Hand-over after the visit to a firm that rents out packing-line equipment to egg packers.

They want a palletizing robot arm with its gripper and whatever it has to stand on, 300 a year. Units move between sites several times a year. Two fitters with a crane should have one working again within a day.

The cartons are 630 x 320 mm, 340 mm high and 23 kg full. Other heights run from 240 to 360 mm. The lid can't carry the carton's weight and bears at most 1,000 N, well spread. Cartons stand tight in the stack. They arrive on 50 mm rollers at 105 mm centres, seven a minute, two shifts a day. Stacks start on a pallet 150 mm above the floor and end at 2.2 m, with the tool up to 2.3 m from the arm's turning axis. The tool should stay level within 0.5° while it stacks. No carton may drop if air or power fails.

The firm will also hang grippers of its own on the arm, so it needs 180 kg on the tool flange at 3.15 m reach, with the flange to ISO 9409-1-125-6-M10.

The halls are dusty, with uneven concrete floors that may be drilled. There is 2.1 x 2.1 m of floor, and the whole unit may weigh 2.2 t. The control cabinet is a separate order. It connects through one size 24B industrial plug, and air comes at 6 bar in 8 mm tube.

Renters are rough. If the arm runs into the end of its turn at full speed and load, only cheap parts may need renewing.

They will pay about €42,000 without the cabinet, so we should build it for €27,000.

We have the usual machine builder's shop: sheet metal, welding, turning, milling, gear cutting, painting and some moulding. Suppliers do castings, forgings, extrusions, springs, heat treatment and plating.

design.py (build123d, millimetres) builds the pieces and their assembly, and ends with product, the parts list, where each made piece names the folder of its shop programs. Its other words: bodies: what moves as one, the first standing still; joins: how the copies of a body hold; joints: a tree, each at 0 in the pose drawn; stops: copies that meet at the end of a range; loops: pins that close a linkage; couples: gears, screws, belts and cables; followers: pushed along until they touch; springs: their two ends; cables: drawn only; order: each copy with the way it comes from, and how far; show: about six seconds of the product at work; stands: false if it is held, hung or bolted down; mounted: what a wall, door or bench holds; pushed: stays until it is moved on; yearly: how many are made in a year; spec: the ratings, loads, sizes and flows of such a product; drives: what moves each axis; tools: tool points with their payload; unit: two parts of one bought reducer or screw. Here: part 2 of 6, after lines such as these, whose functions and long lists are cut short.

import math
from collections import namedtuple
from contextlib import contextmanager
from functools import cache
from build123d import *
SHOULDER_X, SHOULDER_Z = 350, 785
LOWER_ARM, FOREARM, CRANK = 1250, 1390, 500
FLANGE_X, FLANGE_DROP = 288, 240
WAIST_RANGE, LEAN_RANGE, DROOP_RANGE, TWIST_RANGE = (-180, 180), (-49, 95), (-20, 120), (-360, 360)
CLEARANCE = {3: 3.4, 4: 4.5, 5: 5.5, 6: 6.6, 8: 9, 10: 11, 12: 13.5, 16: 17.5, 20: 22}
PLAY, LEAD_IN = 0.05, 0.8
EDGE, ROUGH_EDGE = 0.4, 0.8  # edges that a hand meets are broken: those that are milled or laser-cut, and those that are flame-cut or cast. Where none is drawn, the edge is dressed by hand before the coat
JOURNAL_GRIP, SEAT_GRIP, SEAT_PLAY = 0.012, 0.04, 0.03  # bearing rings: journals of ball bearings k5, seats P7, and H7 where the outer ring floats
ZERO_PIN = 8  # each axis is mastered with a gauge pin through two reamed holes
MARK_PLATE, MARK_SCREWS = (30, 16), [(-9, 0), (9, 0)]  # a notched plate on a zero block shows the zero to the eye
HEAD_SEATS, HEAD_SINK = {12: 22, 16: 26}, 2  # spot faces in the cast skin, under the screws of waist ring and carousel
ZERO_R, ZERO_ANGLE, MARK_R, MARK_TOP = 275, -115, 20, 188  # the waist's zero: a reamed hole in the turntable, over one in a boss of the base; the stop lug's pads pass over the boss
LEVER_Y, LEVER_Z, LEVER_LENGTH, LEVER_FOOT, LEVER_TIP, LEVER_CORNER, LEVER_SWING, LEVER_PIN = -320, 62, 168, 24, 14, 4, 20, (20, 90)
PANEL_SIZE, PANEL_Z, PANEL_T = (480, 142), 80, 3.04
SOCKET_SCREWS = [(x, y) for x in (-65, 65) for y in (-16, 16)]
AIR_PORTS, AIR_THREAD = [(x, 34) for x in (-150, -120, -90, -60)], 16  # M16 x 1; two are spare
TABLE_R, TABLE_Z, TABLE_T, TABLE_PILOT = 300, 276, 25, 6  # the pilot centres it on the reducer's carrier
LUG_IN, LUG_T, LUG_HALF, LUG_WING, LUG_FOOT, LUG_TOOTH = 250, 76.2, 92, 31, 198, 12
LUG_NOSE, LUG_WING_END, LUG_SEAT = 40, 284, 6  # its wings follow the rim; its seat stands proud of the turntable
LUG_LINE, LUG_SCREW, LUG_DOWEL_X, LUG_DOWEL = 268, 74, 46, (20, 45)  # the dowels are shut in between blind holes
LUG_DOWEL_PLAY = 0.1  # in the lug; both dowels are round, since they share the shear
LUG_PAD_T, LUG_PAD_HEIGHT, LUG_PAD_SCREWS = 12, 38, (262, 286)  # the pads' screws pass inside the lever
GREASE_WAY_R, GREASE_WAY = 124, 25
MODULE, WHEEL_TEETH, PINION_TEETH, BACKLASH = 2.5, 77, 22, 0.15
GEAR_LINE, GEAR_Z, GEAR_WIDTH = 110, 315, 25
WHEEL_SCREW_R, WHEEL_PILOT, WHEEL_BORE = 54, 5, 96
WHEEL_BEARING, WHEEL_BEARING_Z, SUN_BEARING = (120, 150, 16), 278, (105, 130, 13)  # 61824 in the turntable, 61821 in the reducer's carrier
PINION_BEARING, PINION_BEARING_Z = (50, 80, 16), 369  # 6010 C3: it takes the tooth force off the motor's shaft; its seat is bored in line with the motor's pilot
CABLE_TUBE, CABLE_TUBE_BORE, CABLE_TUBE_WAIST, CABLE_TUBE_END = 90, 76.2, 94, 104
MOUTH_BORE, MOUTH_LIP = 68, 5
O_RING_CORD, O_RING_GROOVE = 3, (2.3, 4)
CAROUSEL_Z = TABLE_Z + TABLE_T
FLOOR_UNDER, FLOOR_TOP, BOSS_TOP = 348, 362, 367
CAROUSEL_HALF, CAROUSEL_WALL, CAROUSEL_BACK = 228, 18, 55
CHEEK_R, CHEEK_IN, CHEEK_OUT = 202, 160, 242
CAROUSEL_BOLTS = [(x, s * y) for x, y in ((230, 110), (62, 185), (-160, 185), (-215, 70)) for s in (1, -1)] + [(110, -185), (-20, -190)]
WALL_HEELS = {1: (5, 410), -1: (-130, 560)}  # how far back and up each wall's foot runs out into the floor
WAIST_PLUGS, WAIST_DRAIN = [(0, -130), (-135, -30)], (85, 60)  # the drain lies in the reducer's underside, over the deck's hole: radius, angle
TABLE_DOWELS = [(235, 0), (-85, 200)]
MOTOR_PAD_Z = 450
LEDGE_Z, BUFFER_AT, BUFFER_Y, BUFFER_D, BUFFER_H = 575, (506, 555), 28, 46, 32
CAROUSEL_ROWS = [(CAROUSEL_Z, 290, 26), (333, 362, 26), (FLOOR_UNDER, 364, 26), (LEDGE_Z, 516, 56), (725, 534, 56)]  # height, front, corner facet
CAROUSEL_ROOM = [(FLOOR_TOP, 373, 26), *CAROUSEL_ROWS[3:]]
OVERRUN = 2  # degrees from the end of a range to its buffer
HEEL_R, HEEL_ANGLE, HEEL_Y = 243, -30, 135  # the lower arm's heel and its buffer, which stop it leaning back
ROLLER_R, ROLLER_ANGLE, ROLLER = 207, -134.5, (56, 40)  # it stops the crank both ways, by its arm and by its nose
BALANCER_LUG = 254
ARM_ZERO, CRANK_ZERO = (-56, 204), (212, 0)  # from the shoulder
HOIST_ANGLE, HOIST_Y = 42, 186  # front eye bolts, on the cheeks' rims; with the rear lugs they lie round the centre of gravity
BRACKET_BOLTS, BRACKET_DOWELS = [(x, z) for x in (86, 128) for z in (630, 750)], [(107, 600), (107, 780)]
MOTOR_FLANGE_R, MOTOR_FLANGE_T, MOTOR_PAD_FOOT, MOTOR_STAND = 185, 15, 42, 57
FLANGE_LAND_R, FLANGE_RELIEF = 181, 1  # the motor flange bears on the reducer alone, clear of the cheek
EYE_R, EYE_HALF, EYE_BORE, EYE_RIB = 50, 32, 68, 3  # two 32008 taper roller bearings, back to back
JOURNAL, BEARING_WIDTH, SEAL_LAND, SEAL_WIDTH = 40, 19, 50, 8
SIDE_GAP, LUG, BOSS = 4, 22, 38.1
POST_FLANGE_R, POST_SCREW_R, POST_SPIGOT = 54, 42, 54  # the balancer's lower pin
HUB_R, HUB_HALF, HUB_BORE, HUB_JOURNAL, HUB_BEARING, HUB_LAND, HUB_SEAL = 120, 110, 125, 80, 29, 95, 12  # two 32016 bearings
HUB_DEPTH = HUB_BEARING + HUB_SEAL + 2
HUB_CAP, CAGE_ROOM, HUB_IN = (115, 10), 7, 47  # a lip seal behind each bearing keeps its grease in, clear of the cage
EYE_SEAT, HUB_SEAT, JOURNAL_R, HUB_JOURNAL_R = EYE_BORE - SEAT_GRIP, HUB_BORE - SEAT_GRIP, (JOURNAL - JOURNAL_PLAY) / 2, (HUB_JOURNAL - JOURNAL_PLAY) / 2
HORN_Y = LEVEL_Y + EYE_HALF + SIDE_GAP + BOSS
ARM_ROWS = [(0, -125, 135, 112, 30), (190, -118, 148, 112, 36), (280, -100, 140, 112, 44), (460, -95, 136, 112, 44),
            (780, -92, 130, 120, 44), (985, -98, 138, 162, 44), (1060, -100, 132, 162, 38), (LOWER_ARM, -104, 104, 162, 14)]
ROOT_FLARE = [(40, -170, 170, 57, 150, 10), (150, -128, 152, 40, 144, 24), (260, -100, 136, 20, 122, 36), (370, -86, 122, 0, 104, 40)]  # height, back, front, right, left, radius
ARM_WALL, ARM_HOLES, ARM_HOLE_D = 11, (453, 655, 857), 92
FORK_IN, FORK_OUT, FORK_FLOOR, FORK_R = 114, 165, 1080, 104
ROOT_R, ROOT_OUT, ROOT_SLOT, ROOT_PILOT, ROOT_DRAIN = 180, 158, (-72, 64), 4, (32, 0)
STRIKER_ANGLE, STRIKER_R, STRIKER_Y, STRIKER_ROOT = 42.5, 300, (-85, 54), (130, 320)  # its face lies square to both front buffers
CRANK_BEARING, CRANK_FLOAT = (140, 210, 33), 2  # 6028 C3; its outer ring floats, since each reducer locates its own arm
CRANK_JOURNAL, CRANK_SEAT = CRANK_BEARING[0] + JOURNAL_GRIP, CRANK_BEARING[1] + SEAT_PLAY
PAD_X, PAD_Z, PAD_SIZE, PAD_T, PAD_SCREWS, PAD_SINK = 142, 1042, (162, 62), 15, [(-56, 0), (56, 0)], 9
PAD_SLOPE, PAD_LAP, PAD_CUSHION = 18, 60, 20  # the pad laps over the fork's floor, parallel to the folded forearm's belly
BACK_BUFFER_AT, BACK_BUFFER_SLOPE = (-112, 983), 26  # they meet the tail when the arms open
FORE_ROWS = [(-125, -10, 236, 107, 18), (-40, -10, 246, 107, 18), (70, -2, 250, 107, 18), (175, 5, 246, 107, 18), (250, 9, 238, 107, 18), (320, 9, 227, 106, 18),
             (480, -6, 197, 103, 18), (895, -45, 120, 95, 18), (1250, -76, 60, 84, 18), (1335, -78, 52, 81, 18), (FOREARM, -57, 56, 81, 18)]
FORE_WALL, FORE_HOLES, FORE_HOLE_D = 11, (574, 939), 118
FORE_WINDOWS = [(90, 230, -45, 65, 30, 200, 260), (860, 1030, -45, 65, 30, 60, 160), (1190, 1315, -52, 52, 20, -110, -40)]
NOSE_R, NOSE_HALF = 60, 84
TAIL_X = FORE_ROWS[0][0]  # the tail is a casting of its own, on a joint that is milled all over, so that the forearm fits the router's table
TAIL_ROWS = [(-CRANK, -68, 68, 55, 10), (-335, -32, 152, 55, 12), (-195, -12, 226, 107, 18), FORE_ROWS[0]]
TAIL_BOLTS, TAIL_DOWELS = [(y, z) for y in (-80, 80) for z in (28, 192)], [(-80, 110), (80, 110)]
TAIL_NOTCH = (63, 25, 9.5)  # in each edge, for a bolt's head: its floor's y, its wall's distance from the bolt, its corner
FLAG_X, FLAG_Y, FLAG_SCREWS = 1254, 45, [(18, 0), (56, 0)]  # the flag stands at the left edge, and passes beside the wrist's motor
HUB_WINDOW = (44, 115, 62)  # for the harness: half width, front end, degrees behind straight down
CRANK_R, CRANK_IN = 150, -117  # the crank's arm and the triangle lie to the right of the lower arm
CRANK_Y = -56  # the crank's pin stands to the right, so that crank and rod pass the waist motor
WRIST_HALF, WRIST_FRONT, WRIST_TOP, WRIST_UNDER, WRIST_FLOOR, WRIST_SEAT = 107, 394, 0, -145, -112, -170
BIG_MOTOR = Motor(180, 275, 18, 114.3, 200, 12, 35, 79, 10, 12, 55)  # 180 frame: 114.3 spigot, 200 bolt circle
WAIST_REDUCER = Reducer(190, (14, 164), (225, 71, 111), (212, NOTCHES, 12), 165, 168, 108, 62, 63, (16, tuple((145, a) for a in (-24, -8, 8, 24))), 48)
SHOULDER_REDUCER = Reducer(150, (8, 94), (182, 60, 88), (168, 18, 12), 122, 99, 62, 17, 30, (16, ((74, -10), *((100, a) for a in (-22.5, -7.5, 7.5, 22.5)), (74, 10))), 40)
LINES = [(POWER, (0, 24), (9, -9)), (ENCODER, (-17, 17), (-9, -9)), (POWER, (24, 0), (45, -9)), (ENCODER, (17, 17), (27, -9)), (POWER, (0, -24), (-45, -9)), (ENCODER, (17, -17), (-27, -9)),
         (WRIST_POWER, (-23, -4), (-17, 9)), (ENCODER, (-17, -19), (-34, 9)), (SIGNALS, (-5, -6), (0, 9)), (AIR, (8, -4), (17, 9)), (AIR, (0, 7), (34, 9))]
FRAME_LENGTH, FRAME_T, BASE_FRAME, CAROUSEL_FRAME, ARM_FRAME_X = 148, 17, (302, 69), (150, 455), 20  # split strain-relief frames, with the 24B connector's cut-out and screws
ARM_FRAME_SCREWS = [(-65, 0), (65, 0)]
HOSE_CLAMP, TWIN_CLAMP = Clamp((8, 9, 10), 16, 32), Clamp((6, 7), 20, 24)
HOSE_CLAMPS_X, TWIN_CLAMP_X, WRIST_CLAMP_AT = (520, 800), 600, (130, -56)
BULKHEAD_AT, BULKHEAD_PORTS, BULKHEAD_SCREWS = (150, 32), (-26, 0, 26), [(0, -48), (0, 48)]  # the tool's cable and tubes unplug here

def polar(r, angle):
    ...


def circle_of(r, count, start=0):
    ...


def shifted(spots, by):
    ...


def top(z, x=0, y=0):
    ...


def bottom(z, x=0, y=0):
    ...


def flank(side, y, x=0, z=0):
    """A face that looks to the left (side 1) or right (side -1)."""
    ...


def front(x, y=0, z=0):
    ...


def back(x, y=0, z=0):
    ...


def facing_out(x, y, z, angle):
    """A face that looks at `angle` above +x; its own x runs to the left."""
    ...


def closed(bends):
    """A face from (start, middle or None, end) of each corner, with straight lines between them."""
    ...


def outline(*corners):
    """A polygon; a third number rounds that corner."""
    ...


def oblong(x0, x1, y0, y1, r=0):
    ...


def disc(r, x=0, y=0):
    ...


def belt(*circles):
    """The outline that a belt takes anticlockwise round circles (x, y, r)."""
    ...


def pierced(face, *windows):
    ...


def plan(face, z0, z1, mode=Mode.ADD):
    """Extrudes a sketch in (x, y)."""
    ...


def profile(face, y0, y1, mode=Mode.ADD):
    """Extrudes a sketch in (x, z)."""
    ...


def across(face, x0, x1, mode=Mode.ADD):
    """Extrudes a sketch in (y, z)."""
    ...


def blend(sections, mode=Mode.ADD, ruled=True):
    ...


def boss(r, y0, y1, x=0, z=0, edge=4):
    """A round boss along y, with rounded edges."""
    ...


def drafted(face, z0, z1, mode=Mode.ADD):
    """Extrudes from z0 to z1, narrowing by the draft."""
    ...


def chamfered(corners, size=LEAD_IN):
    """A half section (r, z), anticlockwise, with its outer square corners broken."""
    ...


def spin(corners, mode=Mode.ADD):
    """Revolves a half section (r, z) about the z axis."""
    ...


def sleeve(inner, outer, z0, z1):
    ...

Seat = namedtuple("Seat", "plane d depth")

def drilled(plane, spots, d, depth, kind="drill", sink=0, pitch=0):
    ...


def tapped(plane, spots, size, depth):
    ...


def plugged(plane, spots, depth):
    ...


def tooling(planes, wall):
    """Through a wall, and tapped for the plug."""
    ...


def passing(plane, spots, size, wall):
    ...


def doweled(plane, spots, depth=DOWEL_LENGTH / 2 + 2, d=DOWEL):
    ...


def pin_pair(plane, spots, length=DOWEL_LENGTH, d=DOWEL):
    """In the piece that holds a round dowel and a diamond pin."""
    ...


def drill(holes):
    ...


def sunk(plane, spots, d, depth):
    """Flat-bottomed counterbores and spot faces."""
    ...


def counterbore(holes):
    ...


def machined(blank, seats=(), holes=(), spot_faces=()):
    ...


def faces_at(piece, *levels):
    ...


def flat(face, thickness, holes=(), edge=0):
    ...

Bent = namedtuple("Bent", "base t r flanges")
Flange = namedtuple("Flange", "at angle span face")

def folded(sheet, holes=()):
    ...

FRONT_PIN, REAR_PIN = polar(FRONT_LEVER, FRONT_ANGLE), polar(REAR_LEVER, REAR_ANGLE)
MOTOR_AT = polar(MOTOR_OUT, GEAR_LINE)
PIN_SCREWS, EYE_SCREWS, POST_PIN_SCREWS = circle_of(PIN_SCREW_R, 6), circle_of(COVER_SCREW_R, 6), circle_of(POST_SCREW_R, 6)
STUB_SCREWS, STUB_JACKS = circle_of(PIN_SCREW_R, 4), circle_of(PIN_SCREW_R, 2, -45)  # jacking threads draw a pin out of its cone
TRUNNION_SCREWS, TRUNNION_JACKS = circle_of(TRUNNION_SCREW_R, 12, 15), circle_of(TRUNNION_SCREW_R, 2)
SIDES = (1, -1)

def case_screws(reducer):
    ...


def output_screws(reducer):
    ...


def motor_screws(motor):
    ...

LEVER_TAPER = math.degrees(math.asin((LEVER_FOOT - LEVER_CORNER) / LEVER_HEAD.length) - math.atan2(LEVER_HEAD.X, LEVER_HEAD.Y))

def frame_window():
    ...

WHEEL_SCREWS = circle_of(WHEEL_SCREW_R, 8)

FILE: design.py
TABLE_RIM, TABLE_BORE = (WAIST_REDUCER.case - 4, TABLE_Z - TABLE_PILOT), WHEEL_BEARING[1] / 2 - 7
TURNTABLE_SECTION = [(TABLE_BORE + 0.2, TABLE_RIM[1]), TABLE_RIM, (TABLE_RIM[0] + 2, TABLE_Z), (TABLE_R, TABLE_Z), (TABLE_R - 0.6, CAROUSEL_Z - 6), (TABLE_R - 12, CAROUSEL_Z),
                     (TABLE_BORE + 0.8, CAROUSEL_Z), (TABLE_BORE, TABLE_Z)]
LUG_TOP = TABLE_Z - LUG_SEAT
LUG_STEP = LUG_TOP - LUG_WING
LUG_SCREWS, LUG_DOWELS = ([(s * x, LUG_LINE) for s in SIDES] for x in (LUG_SCREW, LUG_DOWEL_X))  # as seen from below


def lug_seat_face():
    half = [(LUG_HALF, 2 - LUG_IN), (LUG_HALF, -LUG_WING_END), (LUG_NOSE, 4 - TABLE_R)]
    return outline(*half, *((-x, y) for x, y in half[::-1]))


def turntable_casting(stock=0):
    with BuildPart() as table:
        spin(TURNTABLE_SECTION)
        drafted(lug_seat_face(), TABLE_Z, LUG_TOP - stock)
    return table.part


def turntable_seats():
    return [Seat(bottom(TABLE_RIM[1]), 2 * WAIST_REDUCER.carrier, TABLE_PILOT), Seat(bottom(TABLE_Z), WHEEL_BEARING[1] + SEAT_PLAY, WHEEL_BEARING_Z + WHEEL_BEARING[2] + 1 - TABLE_Z)]


def turntable_holes():
    face, seat, through = top(CAROUSEL_Z), bottom(LUG_TOP), CAROUSEL_Z - LUG_TOP
    return [*passing(face, output_screws(WAIST_REDUCER), 16, TABLE_T), *tapped(face, CAROUSEL_BOLTS, 16, TABLE_T + 5), *pin_pair(face, TABLE_DOWELS),
            *drilled(face, circle_of(GREASE_WAY_R, 3, GEAR_LINE), GREASE_WAY, TABLE_T + 1), *doweled(face, [polar(ZERO_R, ZERO_ANGLE)], TABLE_T + 2, ZERO_PIN),
            *tapped(seat, LUG_SCREWS, 16, through + 5), *doweled(seat, LUG_DOWELS, LUG_DOWEL[1] / 2, LUG_DOWEL[0])]


def make_turntable():
    return machined(turntable_casting(), turntable_seats(), turntable_holes())


# The lug has x along the rim, y up, and z outward from its inner face. Its flanks lie flat on the lever when that has swung aside.
LUG_SLOPE = LEVER_SWING + LEVER_TAPER
LUG_FLANKS = [Plane((s * LUG_TOOTH, LUG_FOOT, 0), (0, 0, 1), polar(s, -s * LUG_SLOPE)) for s in SIDES]
LUG_PAD_FACES = [Plane(face.location * Pos(LUG_T / 2, -s * LUG_PAD_HEIGHT / 2)) for s, face in zip(SIDES, LUG_FLANKS)]
LUG_PAD_SPOTS = [(r - LUG_IN - LUG_T / 2, 0) for r in LUG_PAD_SCREWS]
LUG_BEVEL = ((LUG_NOSE, LUG_T), (LUG_HALF, LUG_WING_END - LUG_IN))


def stop_lug_face(stock=0):
    root = LUG_TOOTH + (LUG_STEP - LUG_FOOT) * math.tan(math.radians(LUG_SLOPE))
    half = [(LUG_TOOTH, LUG_FOOT, 0), (root, LUG_STEP, 3), (LUG_HALF, LUG_STEP, 0), (LUG_HALF, LUG_TOP + stock, 0)]
    return outline(*half, *((-x, y, r) for x, y, r in half[::-1]))


def stop_lug_holes():
    seat, outward = flank(1, LUG_TOP, z=-LUG_IN), lambda spots: [(x, -r) for x, r in spots]
    return [*passing(seat, outward(LUG_SCREWS), 16, LUG_WING), *doweled(seat, outward(LUG_DOWELS), LUG_DOWEL[1] / 2, LUG_DOWEL[0] + LUG_DOWEL_PLAY),
            *(h for face in LUG_PAD_FACES for h in tapped(face, LUG_PAD_SPOTS, 6, 11))]


def make_stop_lug():
    with BuildPart() as lug:
        plan(stop_lug_face(), 0, LUG_T)
        for s in SIDES:
            profile(outline(*((s * x, z) for x, z in (*LUG_BEVEL, (LUG_HALF, LUG_T)))), LUG_STEP, LUG_TOP, Mode.SUBTRACT)
        drill(stop_lug_holes())
    return lug.part


def lug_pad_holes():
    return passing(top(LUG_PAD_T), LUG_PAD_SPOTS, 6, LUG_PAD_T)


def make_lug_pad():
    return flat(oblong(-LUG_T / 2, LUG_T / 2, -LUG_PAD_HEIGHT / 2, LUG_PAD_HEIGHT / 2), LUG_PAD_T, lug_pad_holes())


def gear_face(teeth):
    """Involute teeth of 20 degrees, one of them centred on +x."""
    pitch = MODULE * teeth / 2
    base, root, tip = pitch * math.cos(math.radians(20)), pitch - 1.25 * MODULE, pitch + MODULE
    involute = lambda r: math.degrees(math.tan(a := math.acos(min(base / r, 1))) - a)
    half = lambda r: math.degrees((math.pi * MODULE / 2 - BACKLASH) / 2 / pitch) + involute(pitch) - involute(r)
    radii, bends = (max(root, base), pitch, tip), []
    for k in range(teeth):
        for side, order in ((-1, radii), (1, radii[::-1])):
            flank_arc = [tuple(Vector(polar(r, 360 * k / teeth + side * half(r))) for r in order)]
            foot = Vector(polar(root, 360 * k / teeth + side * half(base)))
            under = [(foot, None, foot)] if root < base else []
            bends += under + flank_arc if side < 0 else flank_arc + under
    return closed(bends)


def cut_teeth(teeth, z0, z1):
    plan(pierced(disc(MODULE * (teeth + 6) / 2), gear_face(teeth)), z0, z1, Mode.SUBTRACT)


def tip_radius(teeth):
    return MODULE * (teeth + 2) / 2


WHEEL_SECTION = [(WHEEL_BEARING[0] / 2 + 0.01, 0), (tip_radius(WHEEL_TEETH), 0), (tip_radius(WHEEL_TEETH), GEAR_WIDTH), (WHEEL_BORE / 2, GEAR_WIDTH), (WHEEL_BORE / 2, WHEEL_PILOT),
                 (WHEEL_BEARING[0] / 2 + 0.01, WHEEL_PILOT)]


def centre_wheel_holes():
    return passing(top(GEAR_WIDTH), WHEEL_SCREWS, 6, GEAR_WIDTH - WHEEL_PILOT)


def make_centre_wheel():
    with BuildPart() as wheel:
        spin(chamfered(WHEEL_SECTION))
        drill(centre_wheel_holes())
        cut_teeth(WHEEL_TEETH, 0, GEAR_WIDTH)
    return wheel.part


PINION_Z, PINION_GRIP, PINION_FACE = GEAR_Z - 2, 45, GEAR_WIDTH + 4
PINION_FLOOR, PINION_COLLAR, PINION_JOURNAL_R = MOTOR_PAD_Z - BIG_MOTOR.reach - PINION_Z, PINION_BEARING_Z - PINION_Z, (PINION_BEARING[0] + JOURNAL_GRIP) / 2
PINION_LENGTH, PINION_JOURNAL_END = PINION_FLOOR + PINION_GRIP, PINION_COLLAR + PINION_BEARING[2] + 2
PINION_SECTION = [(6.75, 0), (tip_radius(PINION_TEETH), 0), (tip_radius(PINION_TEETH), PINION_FACE), (28, PINION_FACE), (28, PINION_COLLAR), (PINION_JOURNAL_R, PINION_COLLAR),
                  (PINION_JOURNAL_R, PINION_JOURNAL_END), (24.5, PINION_JOURNAL_END), (24.5, PINION_LENGTH), (BIG_MOTOR.shaft / 2, PINION_LENGTH), (BIG_MOTOR.shaft / 2, PINION_FLOOR), (6.75, PINION_FLOOR)]
HOB_RELIEF = (24, PINION_FACE, PINION_FACE + 24)
KEY_RELIEF = (21.3, PINION_FLOOR + 1, PINION_FLOOR + 5)  # the keyway and the ground bore run out into this groove


def keyway(motor, z0, z1, mode=Mode.SUBTRACT, play=0.0):
    """DIN 6885 parallel key, or its way."""
    plan(oblong(0, motor.shaft / 2 + 3.3 - 6 * play, play - motor.key / 2, motor.key / 2 - play), z0, z1, mode)


def make_pinion():
    with BuildPart() as pinion:
        spin(chamfered(PINION_SECTION))
        spin(sleeve(HOB_RELIEF[0], 40, *HOB_RELIEF[1:]), Mode.SUBTRACT)
        spin(sleeve(0, *KEY_RELIEF), Mode.SUBTRACT)
        keyway(BIG_MOTOR, KEY_RELIEF[2], PINION_LENGTH)
        cut_teeth(PINION_TEETH, 0, PINION_FACE)
    return pinion.part


# The cable tube keeps the harness out of the gears' grease. It is caught between the reducer's carrier and the carousel's floor, and its O-rings turn it with both.
TUBE_FOOT, TUBE_TOP, TUBE_END_R = TABLE_Z - WAIST_REDUCER.length + 18, FLOOR_TOP + 6, CABLE_TUBE / 2 - PLAY
TUBE_RECESS = 2
TUBE_SHOULDER, O_RINGS = FLOOR_UNDER + TUBE_RECESS - 0.3, (FLOOR_UNDER + 8, TUBE_FOOT - 9)
CABLE_TUBE_SECTION = [(CABLE_TUBE_BORE / 2, CABLE_TUBE_END), (TUBE_END_R, CABLE_TUBE_END), (TUBE_END_R, TUBE_FOOT), (CABLE_TUBE_WAIST / 2, TUBE_FOOT), (CABLE_TUBE_WAIST / 2, TUBE_SHOULDER),
                      (TUBE_END_R, TUBE_SHOULDER), (TUBE_END_R, TUBE_TOP), (CABLE_TUBE_BORE / 2, TUBE_TOP)]


def make_cable_tube():
    depth, width = O_RING_GROOVE
    with BuildPart() as tube:
        spin(chamfered(CABLE_TUBE_SECTION))
        for z in O_RINGS:
            spin(sleeve(CABLE_TUBE / 2 - depth, CABLE_TUBE, z - width / 2, z + width / 2), Mode.SUBTRACT)
    return tube.part


def make_o_ring(inside=CABLE_TUBE - 2 * O_RING_GROOVE[0], cord=O_RING_CORD):
    with BuildPart() as ring:
        Torus((inside + cord) / 2, cord / 2)
    return ring.part


def make_tube_mouth():
    inner, outer = MOUTH_BORE / 2, CABLE_TUBE_BORE / 2 + 0.03
    with BuildPart() as mouth:
        spin([(inner, -16, 2), (outer, -16), (outer, 0), (outer + 6, 0), (outer + 6, MOUTH_LIP, 2), (inner, MOUTH_LIP, MOUTH_LIP)])
    return mouth.part


def frame_of(width, grips, screws):
    """The frame's halves squeeze a slit grommet round each line; they are drawn as one"""
    return flat(pierced(oblong(-FRAME_LENGTH / 2, FRAME_LENGTH / 2, -width / 2, width / 2, 6), *(disc(d / 2, *at) for d, at in grips), *(disc(2.75, *s) for s in screws)), FRAME_T)


def make_waist_frame():
    return frame_of(58, [(kind[0], at) for kind, _, at in LINES], SOCKET_SCREWS)


def make_arm_frame():
    return frame_of(40, [(kind[0], (at[0], 0)) for kind, _, at in LINES[TWIN_CLAMP.lines[0]:]], ARM_FRAME_SCREWS)


def across_arm(number):
    return LINES[number][2][0]


def clamp_middle(clamp):
    return sum(map(across_arm, clamp.lines)) / len(clamp.lines)


def clamp_screws(clamp):
    return [(0, s * clamp.screw) for s in SIDES]


def make_clamp(clamp):
    """Its two shells are drawn as one"""
    with BuildPart() as block:
        plan(pierced(oblong(-10, 10, -clamp.screw - 7, clamp.screw + 7, 4), *(disc(2.75, *s) for s in clamp_screws(clamp))), 0, clamp.height)
        for number in clamp.lines:
            across(disc(LINES[number][0][0] / 2, across_arm(number) - clamp_middle(clamp), clamp.height / 2), -10, 10, Mode.SUBTRACT)
    return block.part


def bulkhead_face():
    half = BULKHEAD_SCREWS[1][1] + 6
    return pierced(oblong(-20, 20, -half, half, 5), *(disc(AIR_THREAD / 2 + 0.25, 0, y) for y in BULKHEAD_PORTS), *(disc(2.75, *s) for s in BULKHEAD_SCREWS))


def make_bulkhead():
    return flat(bulkhead_face(), PANEL_T)


def make_tool_socket():
    """With the tool's plug in it."""
    with BuildPart() as socket:
        spin(chamfered([(0, -40), (7, -40), (7, -16), (AIR_THREAD / 2, -16), (AIR_THREAD / 2, 10), (0, 10)]))
        plan(hexagon(19), 0, 4)
    return socket.part


# ================================================================ carousel
PINION_SEAT_END = PINION_BEARING_Z + PINION_BEARING[2] + 3
BUFFER_SPOTS = [(s * BUFFER_Y, 0) for s in SIDES]
CHEEKS = [flank(s, s * CHEEK_OUT, SHOULDER_X, SHOULDER_Z) for s in SIDES]
LUG_FACE = flank(1, CHEEK_OUT, SHOULDER_X, SHOULDER_Z + BALANCER_LUG)
MOTOR_PAD = top(MOTOR_PAD_Z, *MOTOR_AT)
BUFFER_FACE = facing_out(BUFFER_AT[0], 0, BUFFER_AT[1], 45)
HEEL_STOP = OVERRUN - LEAN_RANGE[0] - HEEL_ANGLE  # from upright, backward
HEEL_FACE = facing_out(SHOULDER_X - polar(HEEL_R, HEEL_STOP)[1], HEEL_Y, SHOULDER_Z + polar(HEEL_R, HEEL_STOP)[0], HEEL_STOP).offset(-BUFFER_H)
ROLLER_AT, HOIST_AT = shifted([polar(ROLLER_R, ROLLER_ANGLE), polar(CHEEK_R + 1, HOIST_ANGLE)], (SHOULDER_X, SHOULDER_Z))
HOIST_FACES = [facing_out(HOIST_AT[0], s * HOIST_Y, HOIST_AT[1], HOIST_ANGLE) for s in SIDES]
CAROUSEL_FRAME_FACE, BRACKET_PAD = front(CAROUSEL_FRAME[0], z=CAROUSEL_FRAME[1]), flank(-1, -CHEEK_OUT)
WALL_CLAMPS = [(95, 420), (330, 470), (100, 545)]
LIFTING_LUGS, LIFTING_Y = (24, -205), CHEEK_OUT - 1  # within the cheeks, on which the casting lies to be bored


def gear_room(wall=0):
    return belt((0, 0, 168 + wall), (*MOTOR_AT, 62 + wall))


def carousel_section(z, x, facet, inset=0, rear=CAROUSEL_BACK):
    half = CAROUSEL_HALF - inset
    corner = [(x - inset - 1.6 * facet, half, 60), (x - 1.2 * inset, half - facet, 30)]
    return top(z) * outline((rear, -half, 8), *((x, -y, r) for x, y, r in corner), *corner[::-1], (rear, half, 8))

@cache
def carousel_casting():
    half, wall = CAROUSEL_HALF, CAROUSEL_WALL
    with BuildPart() as carousel:
        blend([carousel_section(*row) for row in CAROUSEL_ROWS])
        blend([carousel_section(*row, wall, 0) for row in CAROUSEL_ROOM], Mode.SUBTRACT)
        across(outline((-CHEEK_IN, LEDGE_Z + 1, 12), (CHEEK_IN, LEDGE_Z + 1, 12), (CHEEK_IN, 760), (-CHEEK_IN, 760)), 300, 600, Mode.SUBTRACT)
        plan(outline((-250, -half, 50), (120, -half), (120, half), (-250, half, 50)), CAROUSEL_Z, FLOOR_TOP)
        for s in SIDES:
            profile(belt((CAROUSEL_BACK + 8, 690, 0), (SHOULDER_X, SHOULDER_Z, CHEEK_R - 6), (CAROUSEL_BACK + 32, 775, 32)), *sorted((s * (half - wall), s * half)))
            boss(CHEEK_R, *sorted((s * (CHEEK_IN - 0.5), s * CHEEK_OUT)), SHOULDER_X, SHOULDER_Z, 7)
            for x, foot in ((150, FLOOR_TOP - 2), (205, FLOOR_TOP - 2), (300, FLOOR_TOP - 2), (364, 512)):  # ribs inside each cheek
                profile(oblong(x - 6, x + 6, foot, 660), *sorted((s * (half - 42), s * (half - 10))))
            for z in (520, 575):
                profile(oblong(150, 364, z - 6, z + 6), *sorted((s * (half - 40), s * (half - 10))))
            profile(oblong(226, 266, 402, 498, 10), *sorted((s * 180, s * 240)), Mode.SUBTRACT)  # cable slot
            for x in LIFTING_LUGS:
                profile(oblong(x - 30, x + 30, CAROUSEL_Z + 4, 354, 8), *sorted((s * (half - 32), s * LIFTING_Y)))
            profile(oblong(-70, 131, FLOOR_TOP - 10, FLOOR_TOP - 2, 3), *sorted((s * (half - 4), s * LIFTING_Y)))  # ledge over the front lug
            toe, knee = WALL_HEELS[s]
            profile(outline((toe - 60, FLOOR_TOP - 6), (CAROUSEL_BACK + 16, FLOOR_TOP - 6), (CAROUSEL_BACK + 16, knee + 90), (CAROUSEL_BACK - 2, knee, 80), (toe, FLOOR_TOP + 2, 80)),
                    *sorted((s * (half - wall + 0.5), s * (half - 0.5))))
        for face in HOIST_FACES:
            extrude(face * disc(21), -12)
        profile(oblong(SHOULDER_X + 180, CRANK_MARK_FACE.origin.X, SHOULDER_Z - 34, SHOULDER_Z + 18, 3), -196, -170)  # zero block of the crank
        profile(disc(ROLLER[0] / 2 - 2, *ROLLER_AT), -CHEEK_OUT, -CHEEK_IN + 1)
        extrude(HEEL_FACE * outline((-26, -24, 8), (half - 6 - HEEL_Y, -24), (half - 6 - HEEL_Y, 24), (-26, 24, 8)), -30)  # shelf of the heel's buffer, on a web
        extrude(HEEL_FACE.offset(-29) * Plane.XZ * outline((-22, 0), (half - 8 - HEEL_Y, -100), (half - 8 - HEEL_Y, 0)), 8, both=True)
        across(outline((-100, FLOOR_TOP - 2), (100, FLOOR_TOP - 2), (78, CAROUSEL_FRAME[1] + 32, 10), (-78, CAROUSEL_FRAME[1] + 32, 10)), CAROUSEL_FRAME[0] - 15, CAROUSEL_FRAME[0])  # harness stand
        extrude(CAROUSEL_FRAME_FACE * frame_window(), -15, mode=Mode.SUBTRACT)
        profile(belt((SHOULDER_X - 55, SHOULDER_Z + 160, 25), (SHOULDER_X + 55, SHOULDER_Z + 160, 25), *((SHOULDER_X + s * 26, SHOULDER_Z + BALANCER_LUG + 22, 30) for s in SIDES)), CHEEK_IN + 10, CHEEK_OUT)
        profile(disc(SEAL_LAND / 2 - 3, SHOULDER_X, SHOULDER_Z + BALANCER_LUG), CHEEK_IN, CHEEK_OUT, Mode.SUBTRACT)
        profile(oblong(CAROUSEL_BACK + 10, 160, 582, 798, 12), -CHEEK_OUT, wall + 10 - half)  # pad of the level bracket
        profile(disc(SHOULDER_REDUCER.case - 3, SHOULDER_X, SHOULDER_Z), -CHEEK_OUT, CHEEK_OUT, Mode.SUBTRACT)
        across(oblong(-108, 108, 420, 520, 46), 380, 560, Mode.SUBTRACT)  # front window
        extrude(BUFFER_FACE * oblong(-95, 95, -27, 27, 6), -26)
        extrude(BUFFER_FACE * oblong(-95, 95, -27, 27, 6), 40, mode=Mode.SUBTRACT)
        for y in (-126, 0, 126):  # pockets between the ribs under the nose
            profile(outline((298, CAROUSEL_Z - 5), (372, CAROUSEL_Z - 5), (350, 326), (298, 326, 5)), y - 56, y + 56, Mode.SUBTRACT)
        plan(oblong(-232, 272, 16 - half, half - 16, 32) - gear_room(14) - [disc(26, *s) for s in CAROUSEL_BOLTS + TABLE_DOWELS] - [disc(18, x, s * 212) for x in LIFTING_LUGS for s in SIDES], CAROUSEL_Z, FLOOR_UNDER, Mode.SUBTRACT)
        plan(gear_room(), CAROUSEL_Z, FLOOR_UNDER, Mode.SUBTRACT)
        for spot in CAROUSEL_BOLTS:
            plan(disc(15, *spot), FLOOR_TOP - 2, BOSS_TOP)
        plan(disc(56, *MOTOR_AT), FLOOR_TOP - 2, MOTOR_PAD_Z - 40)  # neck and pad of the waist motor
        blend([top(MOTOR_PAD_Z - 42, *MOTOR_AT) * oblong(-54, 54, -54, 54, 50), top(MOTOR_PAD_Z - 20, *MOTOR_AT) * oblong(-90, 90, -90, 90, 14), MOTOR_PAD * oblong(-90, 90, -90, 90, 14)])
        blend([top(z, *MOTOR_AT) * disc(PINION_BEARING[1] / 2 + r) for z, r in ((FLOOR_UNDER, -3), (PINION_SEAT_END - 5, -3), (PINION_SEAT_END + 5, 3), (MOTOR_PAD_Z, 3))], Mode.SUBTRACT)
        plan(disc(CABLE_TUBE / 2 - 3), CAROUSEL_Z, FLOOR_TOP, Mode.SUBTRACT)
    return carousel.part


def reducer_recess(cheek):
    return cheek.offset(SHOULDER_REDUCER.flange[1] - SHOULDER_REDUCER.flange[2])


def carousel_seats():
    recess = SHOULDER_REDUCER.flange[2] - SHOULDER_REDUCER.flange[1]
    return [*(Seat(c, 2 * SHOULDER_REDUCER.flange[0] + 1, recess) for c in CHEEKS), *(Seat(reducer_recess(c), 2 * SHOULDER_REDUCER.case, CHEEK_OUT - CHEEK_IN - recess + 1) for c in CHEEKS),
            Seat(LUG_FACE, SEAL_LAND, POST_SPIGOT + 2), Seat(MOTOR_PAD, BIG_MOTOR.spigot, 7),
            Seat(bottom(FLOOR_UNDER), CABLE_TUBE_WAIST + 2, TUBE_RECESS), Seat(bottom(FLOOR_UNDER + TUBE_RECESS), CABLE_TUBE, FLOOR_TOP - FLOOR_UNDER - 1),
            Seat(bottom(FLOOR_UNDER, *MOTOR_AT), PINION_BEARING[1] + SEAT_PLAY, PINION_SEAT_END + 1 - FLOOR_UNDER)]  # the pinion's bearing floats


CRANK_MARK_FACE = Plane((SHOULDER_X + 226, -179, SHOULDER_Z), (0, 0, 1), (1, 0, 0))


def carousel_holes():
    return [*(h for c in CHEEKS for h in tapped(reducer_recess(c), case_screws(SHOULDER_REDUCER), 12, 23)), *tapped(LUG_FACE, POST_PIN_SCREWS, 10, 23),
            *tapped(BRACKET_PAD, BRACKET_BOLTS, 16, 27), *pin_pair(BRACKET_PAD, BRACKET_DOWELS), *tapped(MOTOR_PAD, motor_screws(BIG_MOTOR), 12, 30), *plugged(top(FLOOR_TOP), WAIST_PLUGS, FLOOR_TOP - FLOOR_UNDER + 3),
            *passing(top(BOSS_TOP), CAROUSEL_BOLTS, 16, BOSS_TOP - CAROUSEL_Z), *tapped(BUFFER_FACE, BUFFER_SPOTS, 8, 16), *tapped(HEEL_FACE, [(0, 0)], 8, 16),
            *tapped(BUFFER_FACE, [(s * 78, 0) for s in SIDES], 6, 12), *passing(BRACKET_PAD, [ROLLER_AT], 20, CHEEK_OUT - CHEEK_IN + 2), *tapped(CAROUSEL_FRAME_FACE, SOCKET_SCREWS, 5, 17),
            *(h for face in HOIST_FACES for h in tapped(face, [(0, 0)], 20, 32)), *doweled(CHEEKS[0], [(ARM_ZERO[0], -ARM_ZERO[1])], CHEEK_OUT - CHEEK_IN, ZERO_PIN),
            *doweled(flank(-1, -196, SHOULDER_X, SHOULDER_Z), [CRANK_ZERO], 28, ZERO_PIN), *tapped(CRANK_MARK_FACE, MARK_SCREWS, 4, 8),
            *doweled(bottom(CAROUSEL_Z), [(x, -y) for x, y in TABLE_DOWELS]), *(h for s in SIDES for x in LIFTING_LUGS for h in tapped(flank(s, s * LIFTING_Y, x, 326), [(0, 0)], 20, 28))]


def carousel_clamps():
    return tooling([flank(s, s * CAROUSEL_HALF, *at) for s in SIDES for at in WALL_CLAMPS], CAROUSEL_WALL)


def carousel_spot_faces():
    return sunk(top(BOSS_TOP), CAROUSEL_BOLTS, HEAD_SEATS[16], HEAD_SINK)


def make_carousel():
    return machined(carousel_casting(), carousel_seats(), carousel_holes() + carousel_clamps(), carousel_spot_faces())


def make_buffer():
    with BuildPart() as buffer:
        spin([(0, -12), (4, -12), (4, 0), (BUFFER_D / 2, 0), (BUFFER_D / 2 - 1, BUFFER_H, 6), (0, BUFFER_H)])
    return buffer.part


def stop_roller_holes():
    return tapped(bottom(0), [(0, 0)], 20, ROLLER[1] + 1)


def make_stop_roller():
    with BuildPart() as roller:
        spin([(0, 0), (ROLLER[0] / 2, 0, 2), (ROLLER[0] / 2, ROLLER[1], 4), (0, ROLLER[1])])
        drill(stop_roller_holes())
    return roller.part


MOTOR_FLANGE_ROOF, FLANGE_PLUGS = 29, circle_of(108, 2, 90)
MOTOR_FLANGE_SECTION = [(SHOULDER_REDUCER.case, 0), (FLANGE_LAND_R, 0), (FLANGE_LAND_R, FLANGE_RELIEF), (MOTOR_FLANGE_R, FLANGE_RELIEF), (MOTOR_FLANGE_R, MOTOR_FLANGE_T),
                        (154, MOTOR_FLANGE_T), (134, 22), (130, MOTOR_PAD_FOOT - LEAD_IN), (130 - LEAD_IN, MOTOR_PAD_FOOT), (122, MOTOR_PAD_FOOT), (122, MOTOR_STAND),
                        (BIG_MOTOR.spigot / 2, MOTOR_STAND), (BIG_MOTOR.spigot / 2, MOTOR_FLANGE_ROOF), (118, MOTOR_FLANGE_ROOF), (126, 6.5), (SHOULDER_REDUCER.case, 6.5)]


def motor_pad_face():
    return outline(*(p for a in range(0, 360, 90) for p in (polar(120, a + 40), polar(120, a + 50))))


def motor_flange_holes():
    """The motor's holes are blind, since there is grease behind them."""
    return [*passing(top(MOTOR_FLANGE_T), case_screws(SHOULDER_REDUCER), 12, MOTOR_FLANGE_T), *tapped(top(MOTOR_STAND), motor_screws(BIG_MOTOR), 12, 20),
            *plugged(top(MOTOR_PAD_FOOT), FLANGE_PLUGS, MOTOR_PAD_FOOT - MOTOR_FLANGE_ROOF + 3)]


def make_motor_flange():
    with BuildPart() as flange:
        spin(chamfered(MOTOR_FLANGE_SECTION))
        plan(pierced(disc(130), motor_pad_face()), MOTOR_PAD_FOOT, MOTOR_STAND, Mode.SUBTRACT)
        chamfer(faces_at(flange, MOTOR_STAND)[0].outer_wire().edges(), EDGE)
        drill(motor_flange_holes())
    return flange.part


BRACKET_PIN = (SHOULDER_X + REAR_PIN[0], SHOULDER_Z + REAR_PIN[1])


def level_bracket_face():
    return pierced(belt((*BRACKET_PIN, 56), (105, 626, 48), (105, 760, 48)), disc(SEAL_LAND / 2 - 2, *BRACKET_PIN))


def level_bracket_seats():
    return [Seat(top(BOSS, *BRACKET_PIN), SEAL_LAND, BOSS + 0.5)]


def level_bracket_holes():
    return passing(top(BOSS), BRACKET_BOLTS, 16, BOSS) + doweled(top(BOSS), BRACKET_DOWELS, BOSS + 2) + tapped(top(BOSS, *BRACKET_PIN), PIN_SCREWS, 6, 14)


def make_level_bracket():
    return machined(flat(level_bracket_face(), BOSS, edge=ROUGH_EDGE), level_bracket_seats(), level_bracket_holes())


# ================================================================ lower arm, crank, forearm, wrist
FORK_FACES = [flank(s, s * FORK_OUT, z=LOWER_ARM) for s in SIDES]
ROOT_FACE, ROOT_BEARING_FACE = flank(1, ROOT_OUT), flank(-1, -FORK_IN)
PAD_FACE, ARM_FRAME_FACE = front(PAD_X, z=PAD_Z), Plane((ARM_FRAME_X, 0, FORK_FLOOR), (0, 1, 0), (0, 0, 1))
BACK_BUFFER_FACE = facing_out(BACK_BUFFER_AT[0], 0, BACK_BUFFER_AT[1], 180 - BACK_BUFFER_SLOPE)
ARM_ZERO_FACE, ROOT_POCKET = flank(1, ROOT_OUT - 3, *ARM_ZERO), 136
ARM_CLAMPS = [(x, half, z) for x in (-30, 70) for half, z in ((112, 420), (118, 700))]


def pad_slope(x, under=0):
    """A point of the pad's cushioning face, or so far under it."""
    return x, PAD_Z + PAD_SIZE[1] / 2 + (PAD_X + PAD_T - x) * math.tan(math.radians(PAD_SLOPE)) - under / math.cos(math.radians(PAD_SLOPE))


def on_arm(r, angle):
    """From the shoulder; the angle counts forward from the arm's length."""
    return polar(r, 90 - angle)


def arm_section(z, x0, x1, half, r, wall=0):
    return top(z) * oblong(x0 + wall, x1 - wall, wall - half, half - wall, r - wall)


@cache
def lower_arm_casting():
    with BuildPart() as arm:
        blend([arm_section(*row) for row in ARM_ROWS])
        boss(FORK_R - 0.5, 0.5 - ARM_ROWS[-1][3], ARM_ROWS[-1][3] - 0.5, 0, LOWER_ARM, 10)
        profile(disc(FORK_R - 14, 0, LOWER_ARM), -FORK_OUT, FORK_OUT)
        boss(ROOT_R, ROOT_SLOT[1] - 8, ROOT_OUT - 4, edge=6)
        blend([top(z) * oblong(x0, x1, y0, y1, r) for z, x0, x1, y0, y1, r in ROOT_FLARE], ruled=False)
        profile(disc(138), ROOT_SLOT[1], ROOT_OUT)
        boss(150, -110, ROOT_SLOT[0] + 8, edge=6)
        blend([top(z) * oblong(100, x, -106, y, 6) for z, x, y in ((20, 156, -78), (110, 160, -70), (196, 166, -60), (300, 124, -60))])  # rib of the right leg
        profile(outline(on_arm(190, STRIKER_ANGLE), (*on_arm(STRIKER_R, STRIKER_ANGLE), 3), STRIKER_ROOT), *STRIKER_Y)  # meets both front buffers
        profile(outline(on_arm(170, HEEL_ANGLE), (*on_arm(HEEL_R + 26, HEEL_ANGLE), 5), (-85, 262, 20), (-30, 240, 20), (-20, 160)), HEEL_Y - 34, ARM_ZERO_FACE.origin.Y)  # heel
        extrude(BACK_BUFFER_FACE * oblong(-56, 56, -27, 27, 6), -36)
        across(oblong(-PAD_SIZE[0] / 2 - 4, PAD_SIZE[0] / 2 + 4, PAD_Z - 34, PAD_Z + 34, 6), 110, PAD_X)
        blend([arm_section(*row, ARM_WALL) for row in [(70, -122, 140, 112, 32), *ARM_ROWS[1:6], (FORK_FLOOR - 14, -99, 122, 160, 38)]], Mode.SUBTRACT)
        profile(disc(124), -FORK_IN, ROOT_SLOT[0])  # the crank bearing's boss runs all round, also inside the hollow
        across(outline((ROOT_SLOT[0], -200), (ROOT_SLOT[1], -200), (ROOT_SLOT[1], 76, 8), (ROOT_SLOT[0], 76, 8)), -200, 200, Mode.SUBTRACT)
        profile(disc(ROOT_R - 26), ROOT_SLOT[1] - 10, 102, Mode.SUBTRACT)
        profile(disc(52), 90, ROOT_POCKET, Mode.SUBTRACT)
        profile(disc(CRANK_BEARING[1] / 2 - 9), -FORK_IN, ROOT_SLOT[0] + 10, Mode.SUBTRACT)
        profile(outline(pad_slope(60, PAD_CUSHION + 16), pad_slope(124, PAD_CUSHION + 16), (124, FORK_FLOOR), (60, FORK_FLOOR)), -FORK_IN - 12, FORK_IN + 12)  # under the pad
        profile(outline((-92, 1016), (-66, FORK_FLOOR - 4), (-92, FORK_FLOOR - 4)), -FORK_IN - 12, FORK_IN + 12)
        across(outline((-FORK_IN, FORK_FLOOR, 10), (FORK_IN, FORK_FLOOR, 10), (FORK_IN, 1400), (-FORK_IN, 1400)), -200, 200, Mode.SUBTRACT)
        for edge in ((pad_slope(40, PAD_CUSHION), pad_slope(170, PAD_CUSHION), (170, 1120)), ((-110, 1016), (-68, 1104), (-110, 1104))):  # the floor's edges fall away from forearm and tail
            profile(outline(*edge), 2 - FORK_IN, FORK_IN - 2, Mode.SUBTRACT)
        for s in SIDES:
            for x0, x1 in ((-78, -34), (-22, 28), (40, 96)):  # pockets between the ribs of the fork's cheeks
                profile(oblong(x0, x1, FORK_FLOOR + 16, LOWER_ARM - 98, 10), *sorted((s * (FORK_IN - 1), s * (FORK_IN + 24))), Mode.SUBTRACT)
        plan(oblong(-50, 50, -50, 50, 14), FORK_FLOOR - 20, FORK_FLOOR + 5, Mode.SUBTRACT)  # cable way
        profile(disc(HUB_LAND / 2 - 3, 0, LOWER_ARM), -FORK_OUT, FORK_OUT, Mode.SUBTRACT)
        for z in ARM_HOLES:
            across(disc(ARM_HOLE_D / 2, 0, z), 80, 200, Mode.SUBTRACT)
    return arm.part


def lower_arm_seats():
    return [*(Seat(face, HUB_LAND, FORK_OUT - FORK_IN + 1) for face in FORK_FACES), Seat(ROOT_FACE, 2 * SHOULDER_REDUCER.carrier, ROOT_PILOT),
            Seat(ROOT_BEARING_FACE, CRANK_SEAT, CRANK_BEARING[2] + CRANK_FLOAT)]


def lower_arm_holes():
    return [*(h for face in FORK_FACES for h in tapped(face, TRUNNION_SCREWS, 10, 22)), *tapped(ROOT_FACE.offset(-ROOT_PILOT), output_screws(SHOULDER_REDUCER), 16, 25),
            *tapped(PAD_FACE, PAD_SCREWS, 6, 13), *tapped(ARM_FRAME_FACE, ARM_FRAME_SCREWS, 5, 17), *tapped(BACK_BUFFER_FACE, BUFFER_SPOTS, 8, 14),
            *plugged(ROOT_FACE.offset(-ROOT_PILOT), [ROOT_DRAIN], ROOT_OUT - ROOT_POCKET), *doweled(ARM_ZERO_FACE, [(0, 0)], 16, ZERO_PIN)]


def lower_arm_clamps():
    return tooling([flank(s, s * half, x, z) for s in SIDES for x, half, z in ARM_CLAMPS], ARM_WALL)


def make_lower_arm():
    return machined(lower_arm_casting(), lower_arm_seats(), lower_arm_holes() + lower_arm_clamps())


def stop_pad_face():
    """In the lower arm's coordinates."""
    lap, foot = PAD_X + PAD_T - PAD_LAP, PAD_Z - PAD_SIZE[1] / 2
    return outline((PAD_X, foot), (PAD_X + PAD_T, foot + 1, 3), (*pad_slope(PAD_X + PAD_T), 3), pad_slope(lap), pad_slope(lap, PAD_CUSHION), pad_slope(PAD_X, PAD_CUSHION))


def make_stop_pad():
    face = PAD_FACE.offset(PAD_T)
    with BuildPart() as pad:
        profile(stop_pad_face(), -PAD_SIZE[0] / 2, PAD_SIZE[0] / 2)
        counterbore(sunk(face, PAD_SCREWS, CLEARANCE[6], PAD_T))
        counterbore(sunk(face, PAD_SCREWS, 11, PAD_SINK))
    return pad.part


FORK_HALF = EYE_HALF + SIDE_GAP
CRANK_FORK, TAIL_FORK = ([flank(s, y + s * (FORK_HALF + LUG), -CRANK) for s in SIDES] for y in (CRANK_Y, 0))
CRANK_FACE, CRANK_HUB = flank(-1, -ROOT_OUT), flank(1, CRANK_BEARING[2] - FORK_IN)
CRANK_NOSE = (-148, -126)
CRANK_CLAMPS = [(-152, -185, 45), (-152, -185, -30), (CRANK_NOSE[0], 180, 0)]


def fork_slot(x0, x1, y=0):
    plan(outline((x0, y - FORK_HALF), (x1, y - FORK_HALF, 15), (x1, y + FORK_HALF, 15), (x0, y + FORK_HALF)), -300, 300, Mode.SUBTRACT)


@cache
def crank_casting():
    rows = [(-CRANK, CRANK_Y - 55, CRANK_Y + 55, -60, 60), (-405, CRANK_Y - 55, CRANK_Y + 55, -52, 52), (-330, -134, -62, -54, 62), (-225, -152, CRANK_IN - 2, -55, 96),
            (-70, -152, CRANK_IN - 2, -55, 130)]  # x, from y, to y, from z, to z
    with BuildPart() as crank:
        blend([front(x) * oblong(*sides, 8) for x, *sides in rows])
        profile(disc(62, -CRANK), CRANK_Y - FORK_HALF - LUG, CRANK_Y + FORK_HALF + LUG)
        boss(CRANK_R, -ROOT_OUT, CRANK_IN)
        profile(belt((120, 0, 38), (*CRANK_ZERO, 14)), *CRANK_NOSE)
        profile(disc(CRANK_BEARING[0] / 2 + 9), CRANK_IN - 1, -FORK_IN)
        profile(disc(CRANK_JOURNAL / 2), -FORK_IN, CRANK_HUB.origin.Y)
        profile(disc(48), -ROOT_POCKET, CRANK_HUB.origin.Y, Mode.SUBTRACT)
        fork_slot(-CRANK - 100, -CRANK + 80, CRANK_Y)
        profile(disc(SEAL_LAND / 2 - 3, -CRANK), CRANK_Y - 100, CRANK_Y + 100, Mode.SUBTRACT)
    return crank.part


def crank_seats():
    return [Seat(CRANK_FACE, 2 * SHOULDER_REDUCER.carrier, ROOT_PILOT), *(Seat(face, SEAL_LAND, LUG + 1) for face in CRANK_FORK)]


def crank_holes():
    return [*tapped(CRANK_FACE.offset(-ROOT_PILOT), output_screws(SHOULDER_REDUCER), 16, 25), *(h for face in CRANK_FORK for h in tapped(face, STUB_SCREWS, 6, 14)),
            *plugged(CRANK_FACE.offset(-ROOT_PILOT), [ROOT_DRAIN], ROOT_OUT - ROOT_POCKET), *doweled(flank(-1, CRANK_NOSE[0]), [CRANK_ZERO], 24, ZERO_PIN)]


def crank_clamps():
    return tooling([flank(-1, *at) for at in CRANK_CLAMPS], 33)


def make_crank():
    return machined(crank_casting(), crank_seats(), crank_holes() + crank_clamps())


HUB_FACES = [flank(s, s * HUB_HALF) for s in SIDES]
NOSE_FACES = [flank(s, s * NOSE_HALF, FOREARM) for s in SIDES]
FORE_CLAMPS, TAIL_CLAMPS = [(400, 104.5, 110), (1150, 87, 5)], [(-170, 107, 75), (-170, 107, 145), (-385, 55, 50)]  # x, half width, z


def forearm_top(x, y, wall=0):
    """A place on the forearm's top, or under its top wall."""
    (x0, _, z0, *_), (x1, _, z1, *_) = next(pair for pair in zip(FORE_ROWS, FORE_ROWS[1:]) if pair[1][0] > x)
    return Plane((x, y, z0 + (z1 - z0) * (x - x0) / (x1 - x0) - wall), (x1 - x0, 0, z1 - z0), (z0 - z1, 0, x1 - x0))


FLAG_FACE, HOSE_CLAMP_FACES = forearm_top(FLAG_X, FLAG_Y), [forearm_top(x, clamp_middle(HOSE_CLAMP)) for x in HOSE_CLAMPS_X]
TWIN_CLAMP_FACE = Plane(forearm_top(TWIN_CLAMP_X, clamp_middle(TWIN_CLAMP), FORE_WALL).location * Rot(0, 180, 0))  # reached through the first hole in the underside


def beam_section(x, z0, z1, half, r, wall=0):
    return front(x) * oblong(wall - half, half - wall, z0 + wall, z1 - wall, max(r - wall, 8))


@cache
def forearm_casting():
    with BuildPart() as arm:
        blend([beam_section(*row) for row in FORE_ROWS])
        blend([flank(-1, y) * belt((0, 0, HUB_R - inset), (270, 40, 25 - inset), (60, 120, 30 - inset)) for y, inset in ((-105, 14), (-100, 5), (-88, 0), (88, 0), (100, 5), (105, 14))])
        profile(disc(HUB_R - 22), -HUB_HALF, HUB_HALF)
        profile(disc(NOSE_R, FOREARM), -NOSE_HALF, NOSE_HALF)
        blend([beam_section(*row, FORE_WALL) for row in [(TAIL_X + 42, *FORE_ROWS[1][1:]), *FORE_ROWS[2:9], (1322, *FORE_ROWS[9][1:])]], Mode.SUBTRACT)
        profile(belt((0, 0, HUB_R - 14), (255, 45, 14), (60, 120, 16)) & oblong(TAIL_X + 42, 400, -200, 200), -62, 62, Mode.SUBTRACT)
        for s in SIDES:
            profile(disc(82), *sorted((s * 60, s * 100)))
            profile(disc(HUB_CAP[0] / 2 + 12), *sorted((s * HUB_IN, s * 61)))
        profile(disc(HUB_CAP[0] / 2 - 3), -HUB_HALF, HUB_HALF, Mode.SUBTRACT)
        profile(disc(EYE_BORE / 2 - 4, FOREARM), -NOSE_HALF, NOSE_HALF, Mode.SUBTRACT)
        across(oblong(-52, 52, 10, 216, 12), TAIL_X, TAIL_X + 44, Mode.SUBTRACT)
        half, ahead, behind = HUB_WINDOW
        profile(outline((0, 0), polar(150, 270 - behind), (-90, -150), (ahead, -150), (ahead, 0)), -half, half, Mode.SUBTRACT)  # the harness comes in under the hub
        for x in FORE_HOLES:
            plan(disc(FORE_HOLE_D / 2, x), -90, 30, Mode.SUBTRACT)
        for *sides, z0, z1 in FORE_WINDOWS:
            plan(oblong(*sides), z0, z1, Mode.SUBTRACT)
    return arm.part


def forearm_seats():
    return [*(Seat(face, HUB_SEAT, HUB_DEPTH) for face in HUB_FACES), *(Seat(face, EYE_SEAT, EYE_HALF - EYE_RIB) for face in NOSE_FACES),
            *(Seat(face.offset(-HUB_DEPTH), HUB_CAP[0], CAGE_ROOM + HUB_CAP[1]) for face in HUB_FACES)]


def forearm_holes():
    return [*tapped(back(TAIL_X), TAIL_BOLTS, 16, 46), *pin_pair(back(TAIL_X), TAIL_DOWELS), *tapped(FLAG_FACE, FLAG_SCREWS, 5, 14),
            *(h for face in HOSE_CLAMP_FACES for h in tapped(face, clamp_screws(HOSE_CLAMP), 5, 14)), *tapped(Plane(TWIN_CLAMP_FACE.offset(-FORE_WALL).location * Rot(0, 180, 0)), clamp_screws(TWIN_CLAMP), 5, 14)]


def forearm_clamps():
    return tooling([flank(s, s * half, x, z) for s in SIDES for x, half, z in FORE_CLAMPS], FORE_WALL)


def make_forearm():
    return machined(forearm_casting(), forearm_seats(), forearm_holes() + forearm_clamps())


TAIL_SEAT = TAIL_ROWS[2][0]
TAIL_ROOM = [(-380, 38, -22, 108), (TAIL_SEAT, 52, 4, 212), (TAIL_X, 56, 6, 220)]  # x, half width, floor, roof


@cache
def tail_casting(stock=0):
    floor, wall, corner = TAIL_NOTCH
    with BuildPart() as tail:
        blend([beam_section(*row) for row in TAIL_ROWS])
        profile(disc(70, -CRANK), -54, 54)
        profile(disc(58, -CRANK), -FORK_HALF - LUG, FORK_HALF + LUG)
        blend([front(x) * oblong(-y, y, z0, z1, 12) for x, y, z0, z1 in TAIL_ROOM], Mode.SUBTRACT)
        fork_slot(-CRANK - 100, -CRANK + 100)
        profile(disc(SEAL_LAND / 2 - 3, -CRANK), -100, 100, Mode.SUBTRACT)
        for y, z in TAIL_BOLTS:
            outward = math.copysign(1, z - TAIL_DOWELS[0][1])
            profile(oblong(-360, TAIL_SEAT - stock, *sorted((z - outward * wall, z + outward * 100)), corner), *sorted((math.copysign(floor, y), 2 * y)), Mode.SUBTRACT)
    return tail.part


def tail_seats():
    return [Seat(face, SEAL_LAND, LUG + 1) for face in TAIL_FORK]


def tail_holes():
    return [*passing(front(TAIL_X), TAIL_BOLTS, 16, TAIL_X - TAIL_SEAT), *doweled(front(TAIL_X), TAIL_DOWELS), *(h for face in TAIL_FORK for h in tapped(face, STUB_SCREWS, 6, 14))]


def tail_clamps():
    return tooling([flank(s, s * half, x, z) for s in SIDES for x, half, z in TAIL_CLAMPS], 54)


def make_tail():
    return machined(tail_casting(), tail_seats(), tail_holes() + tail_clamps())

def hose_bracket_sheet():
    base = pierced(oblong(0, 74, -16, 26), *(disc(2.75, *s) for s in FLAG_SCREWS))
    return Bent(base, PANEL_T, 4, [Flange((0, 26), 0, (0, 74), pierced(outline((0, 0), (74, 0), (74, 84, 10), (0, 84, 10)), disc(4, 37, 72), disc(3, 37, 52)))])


def make_hose_bracket():
    return folded(hose_bracket_sheet())


WRIST_FORK = [flank(s, s * (NOSE_HALF + SIDE_GAP + LUG)) for s in SIDES]
HORN_FACE, WRIST_FACE = flank(1, HORN_Y, *FRONT_PIN), bottom(WRIST_SEAT, FLANGE_X)
WRIST_CLAMPS = [(84, -102), (290, -60)]
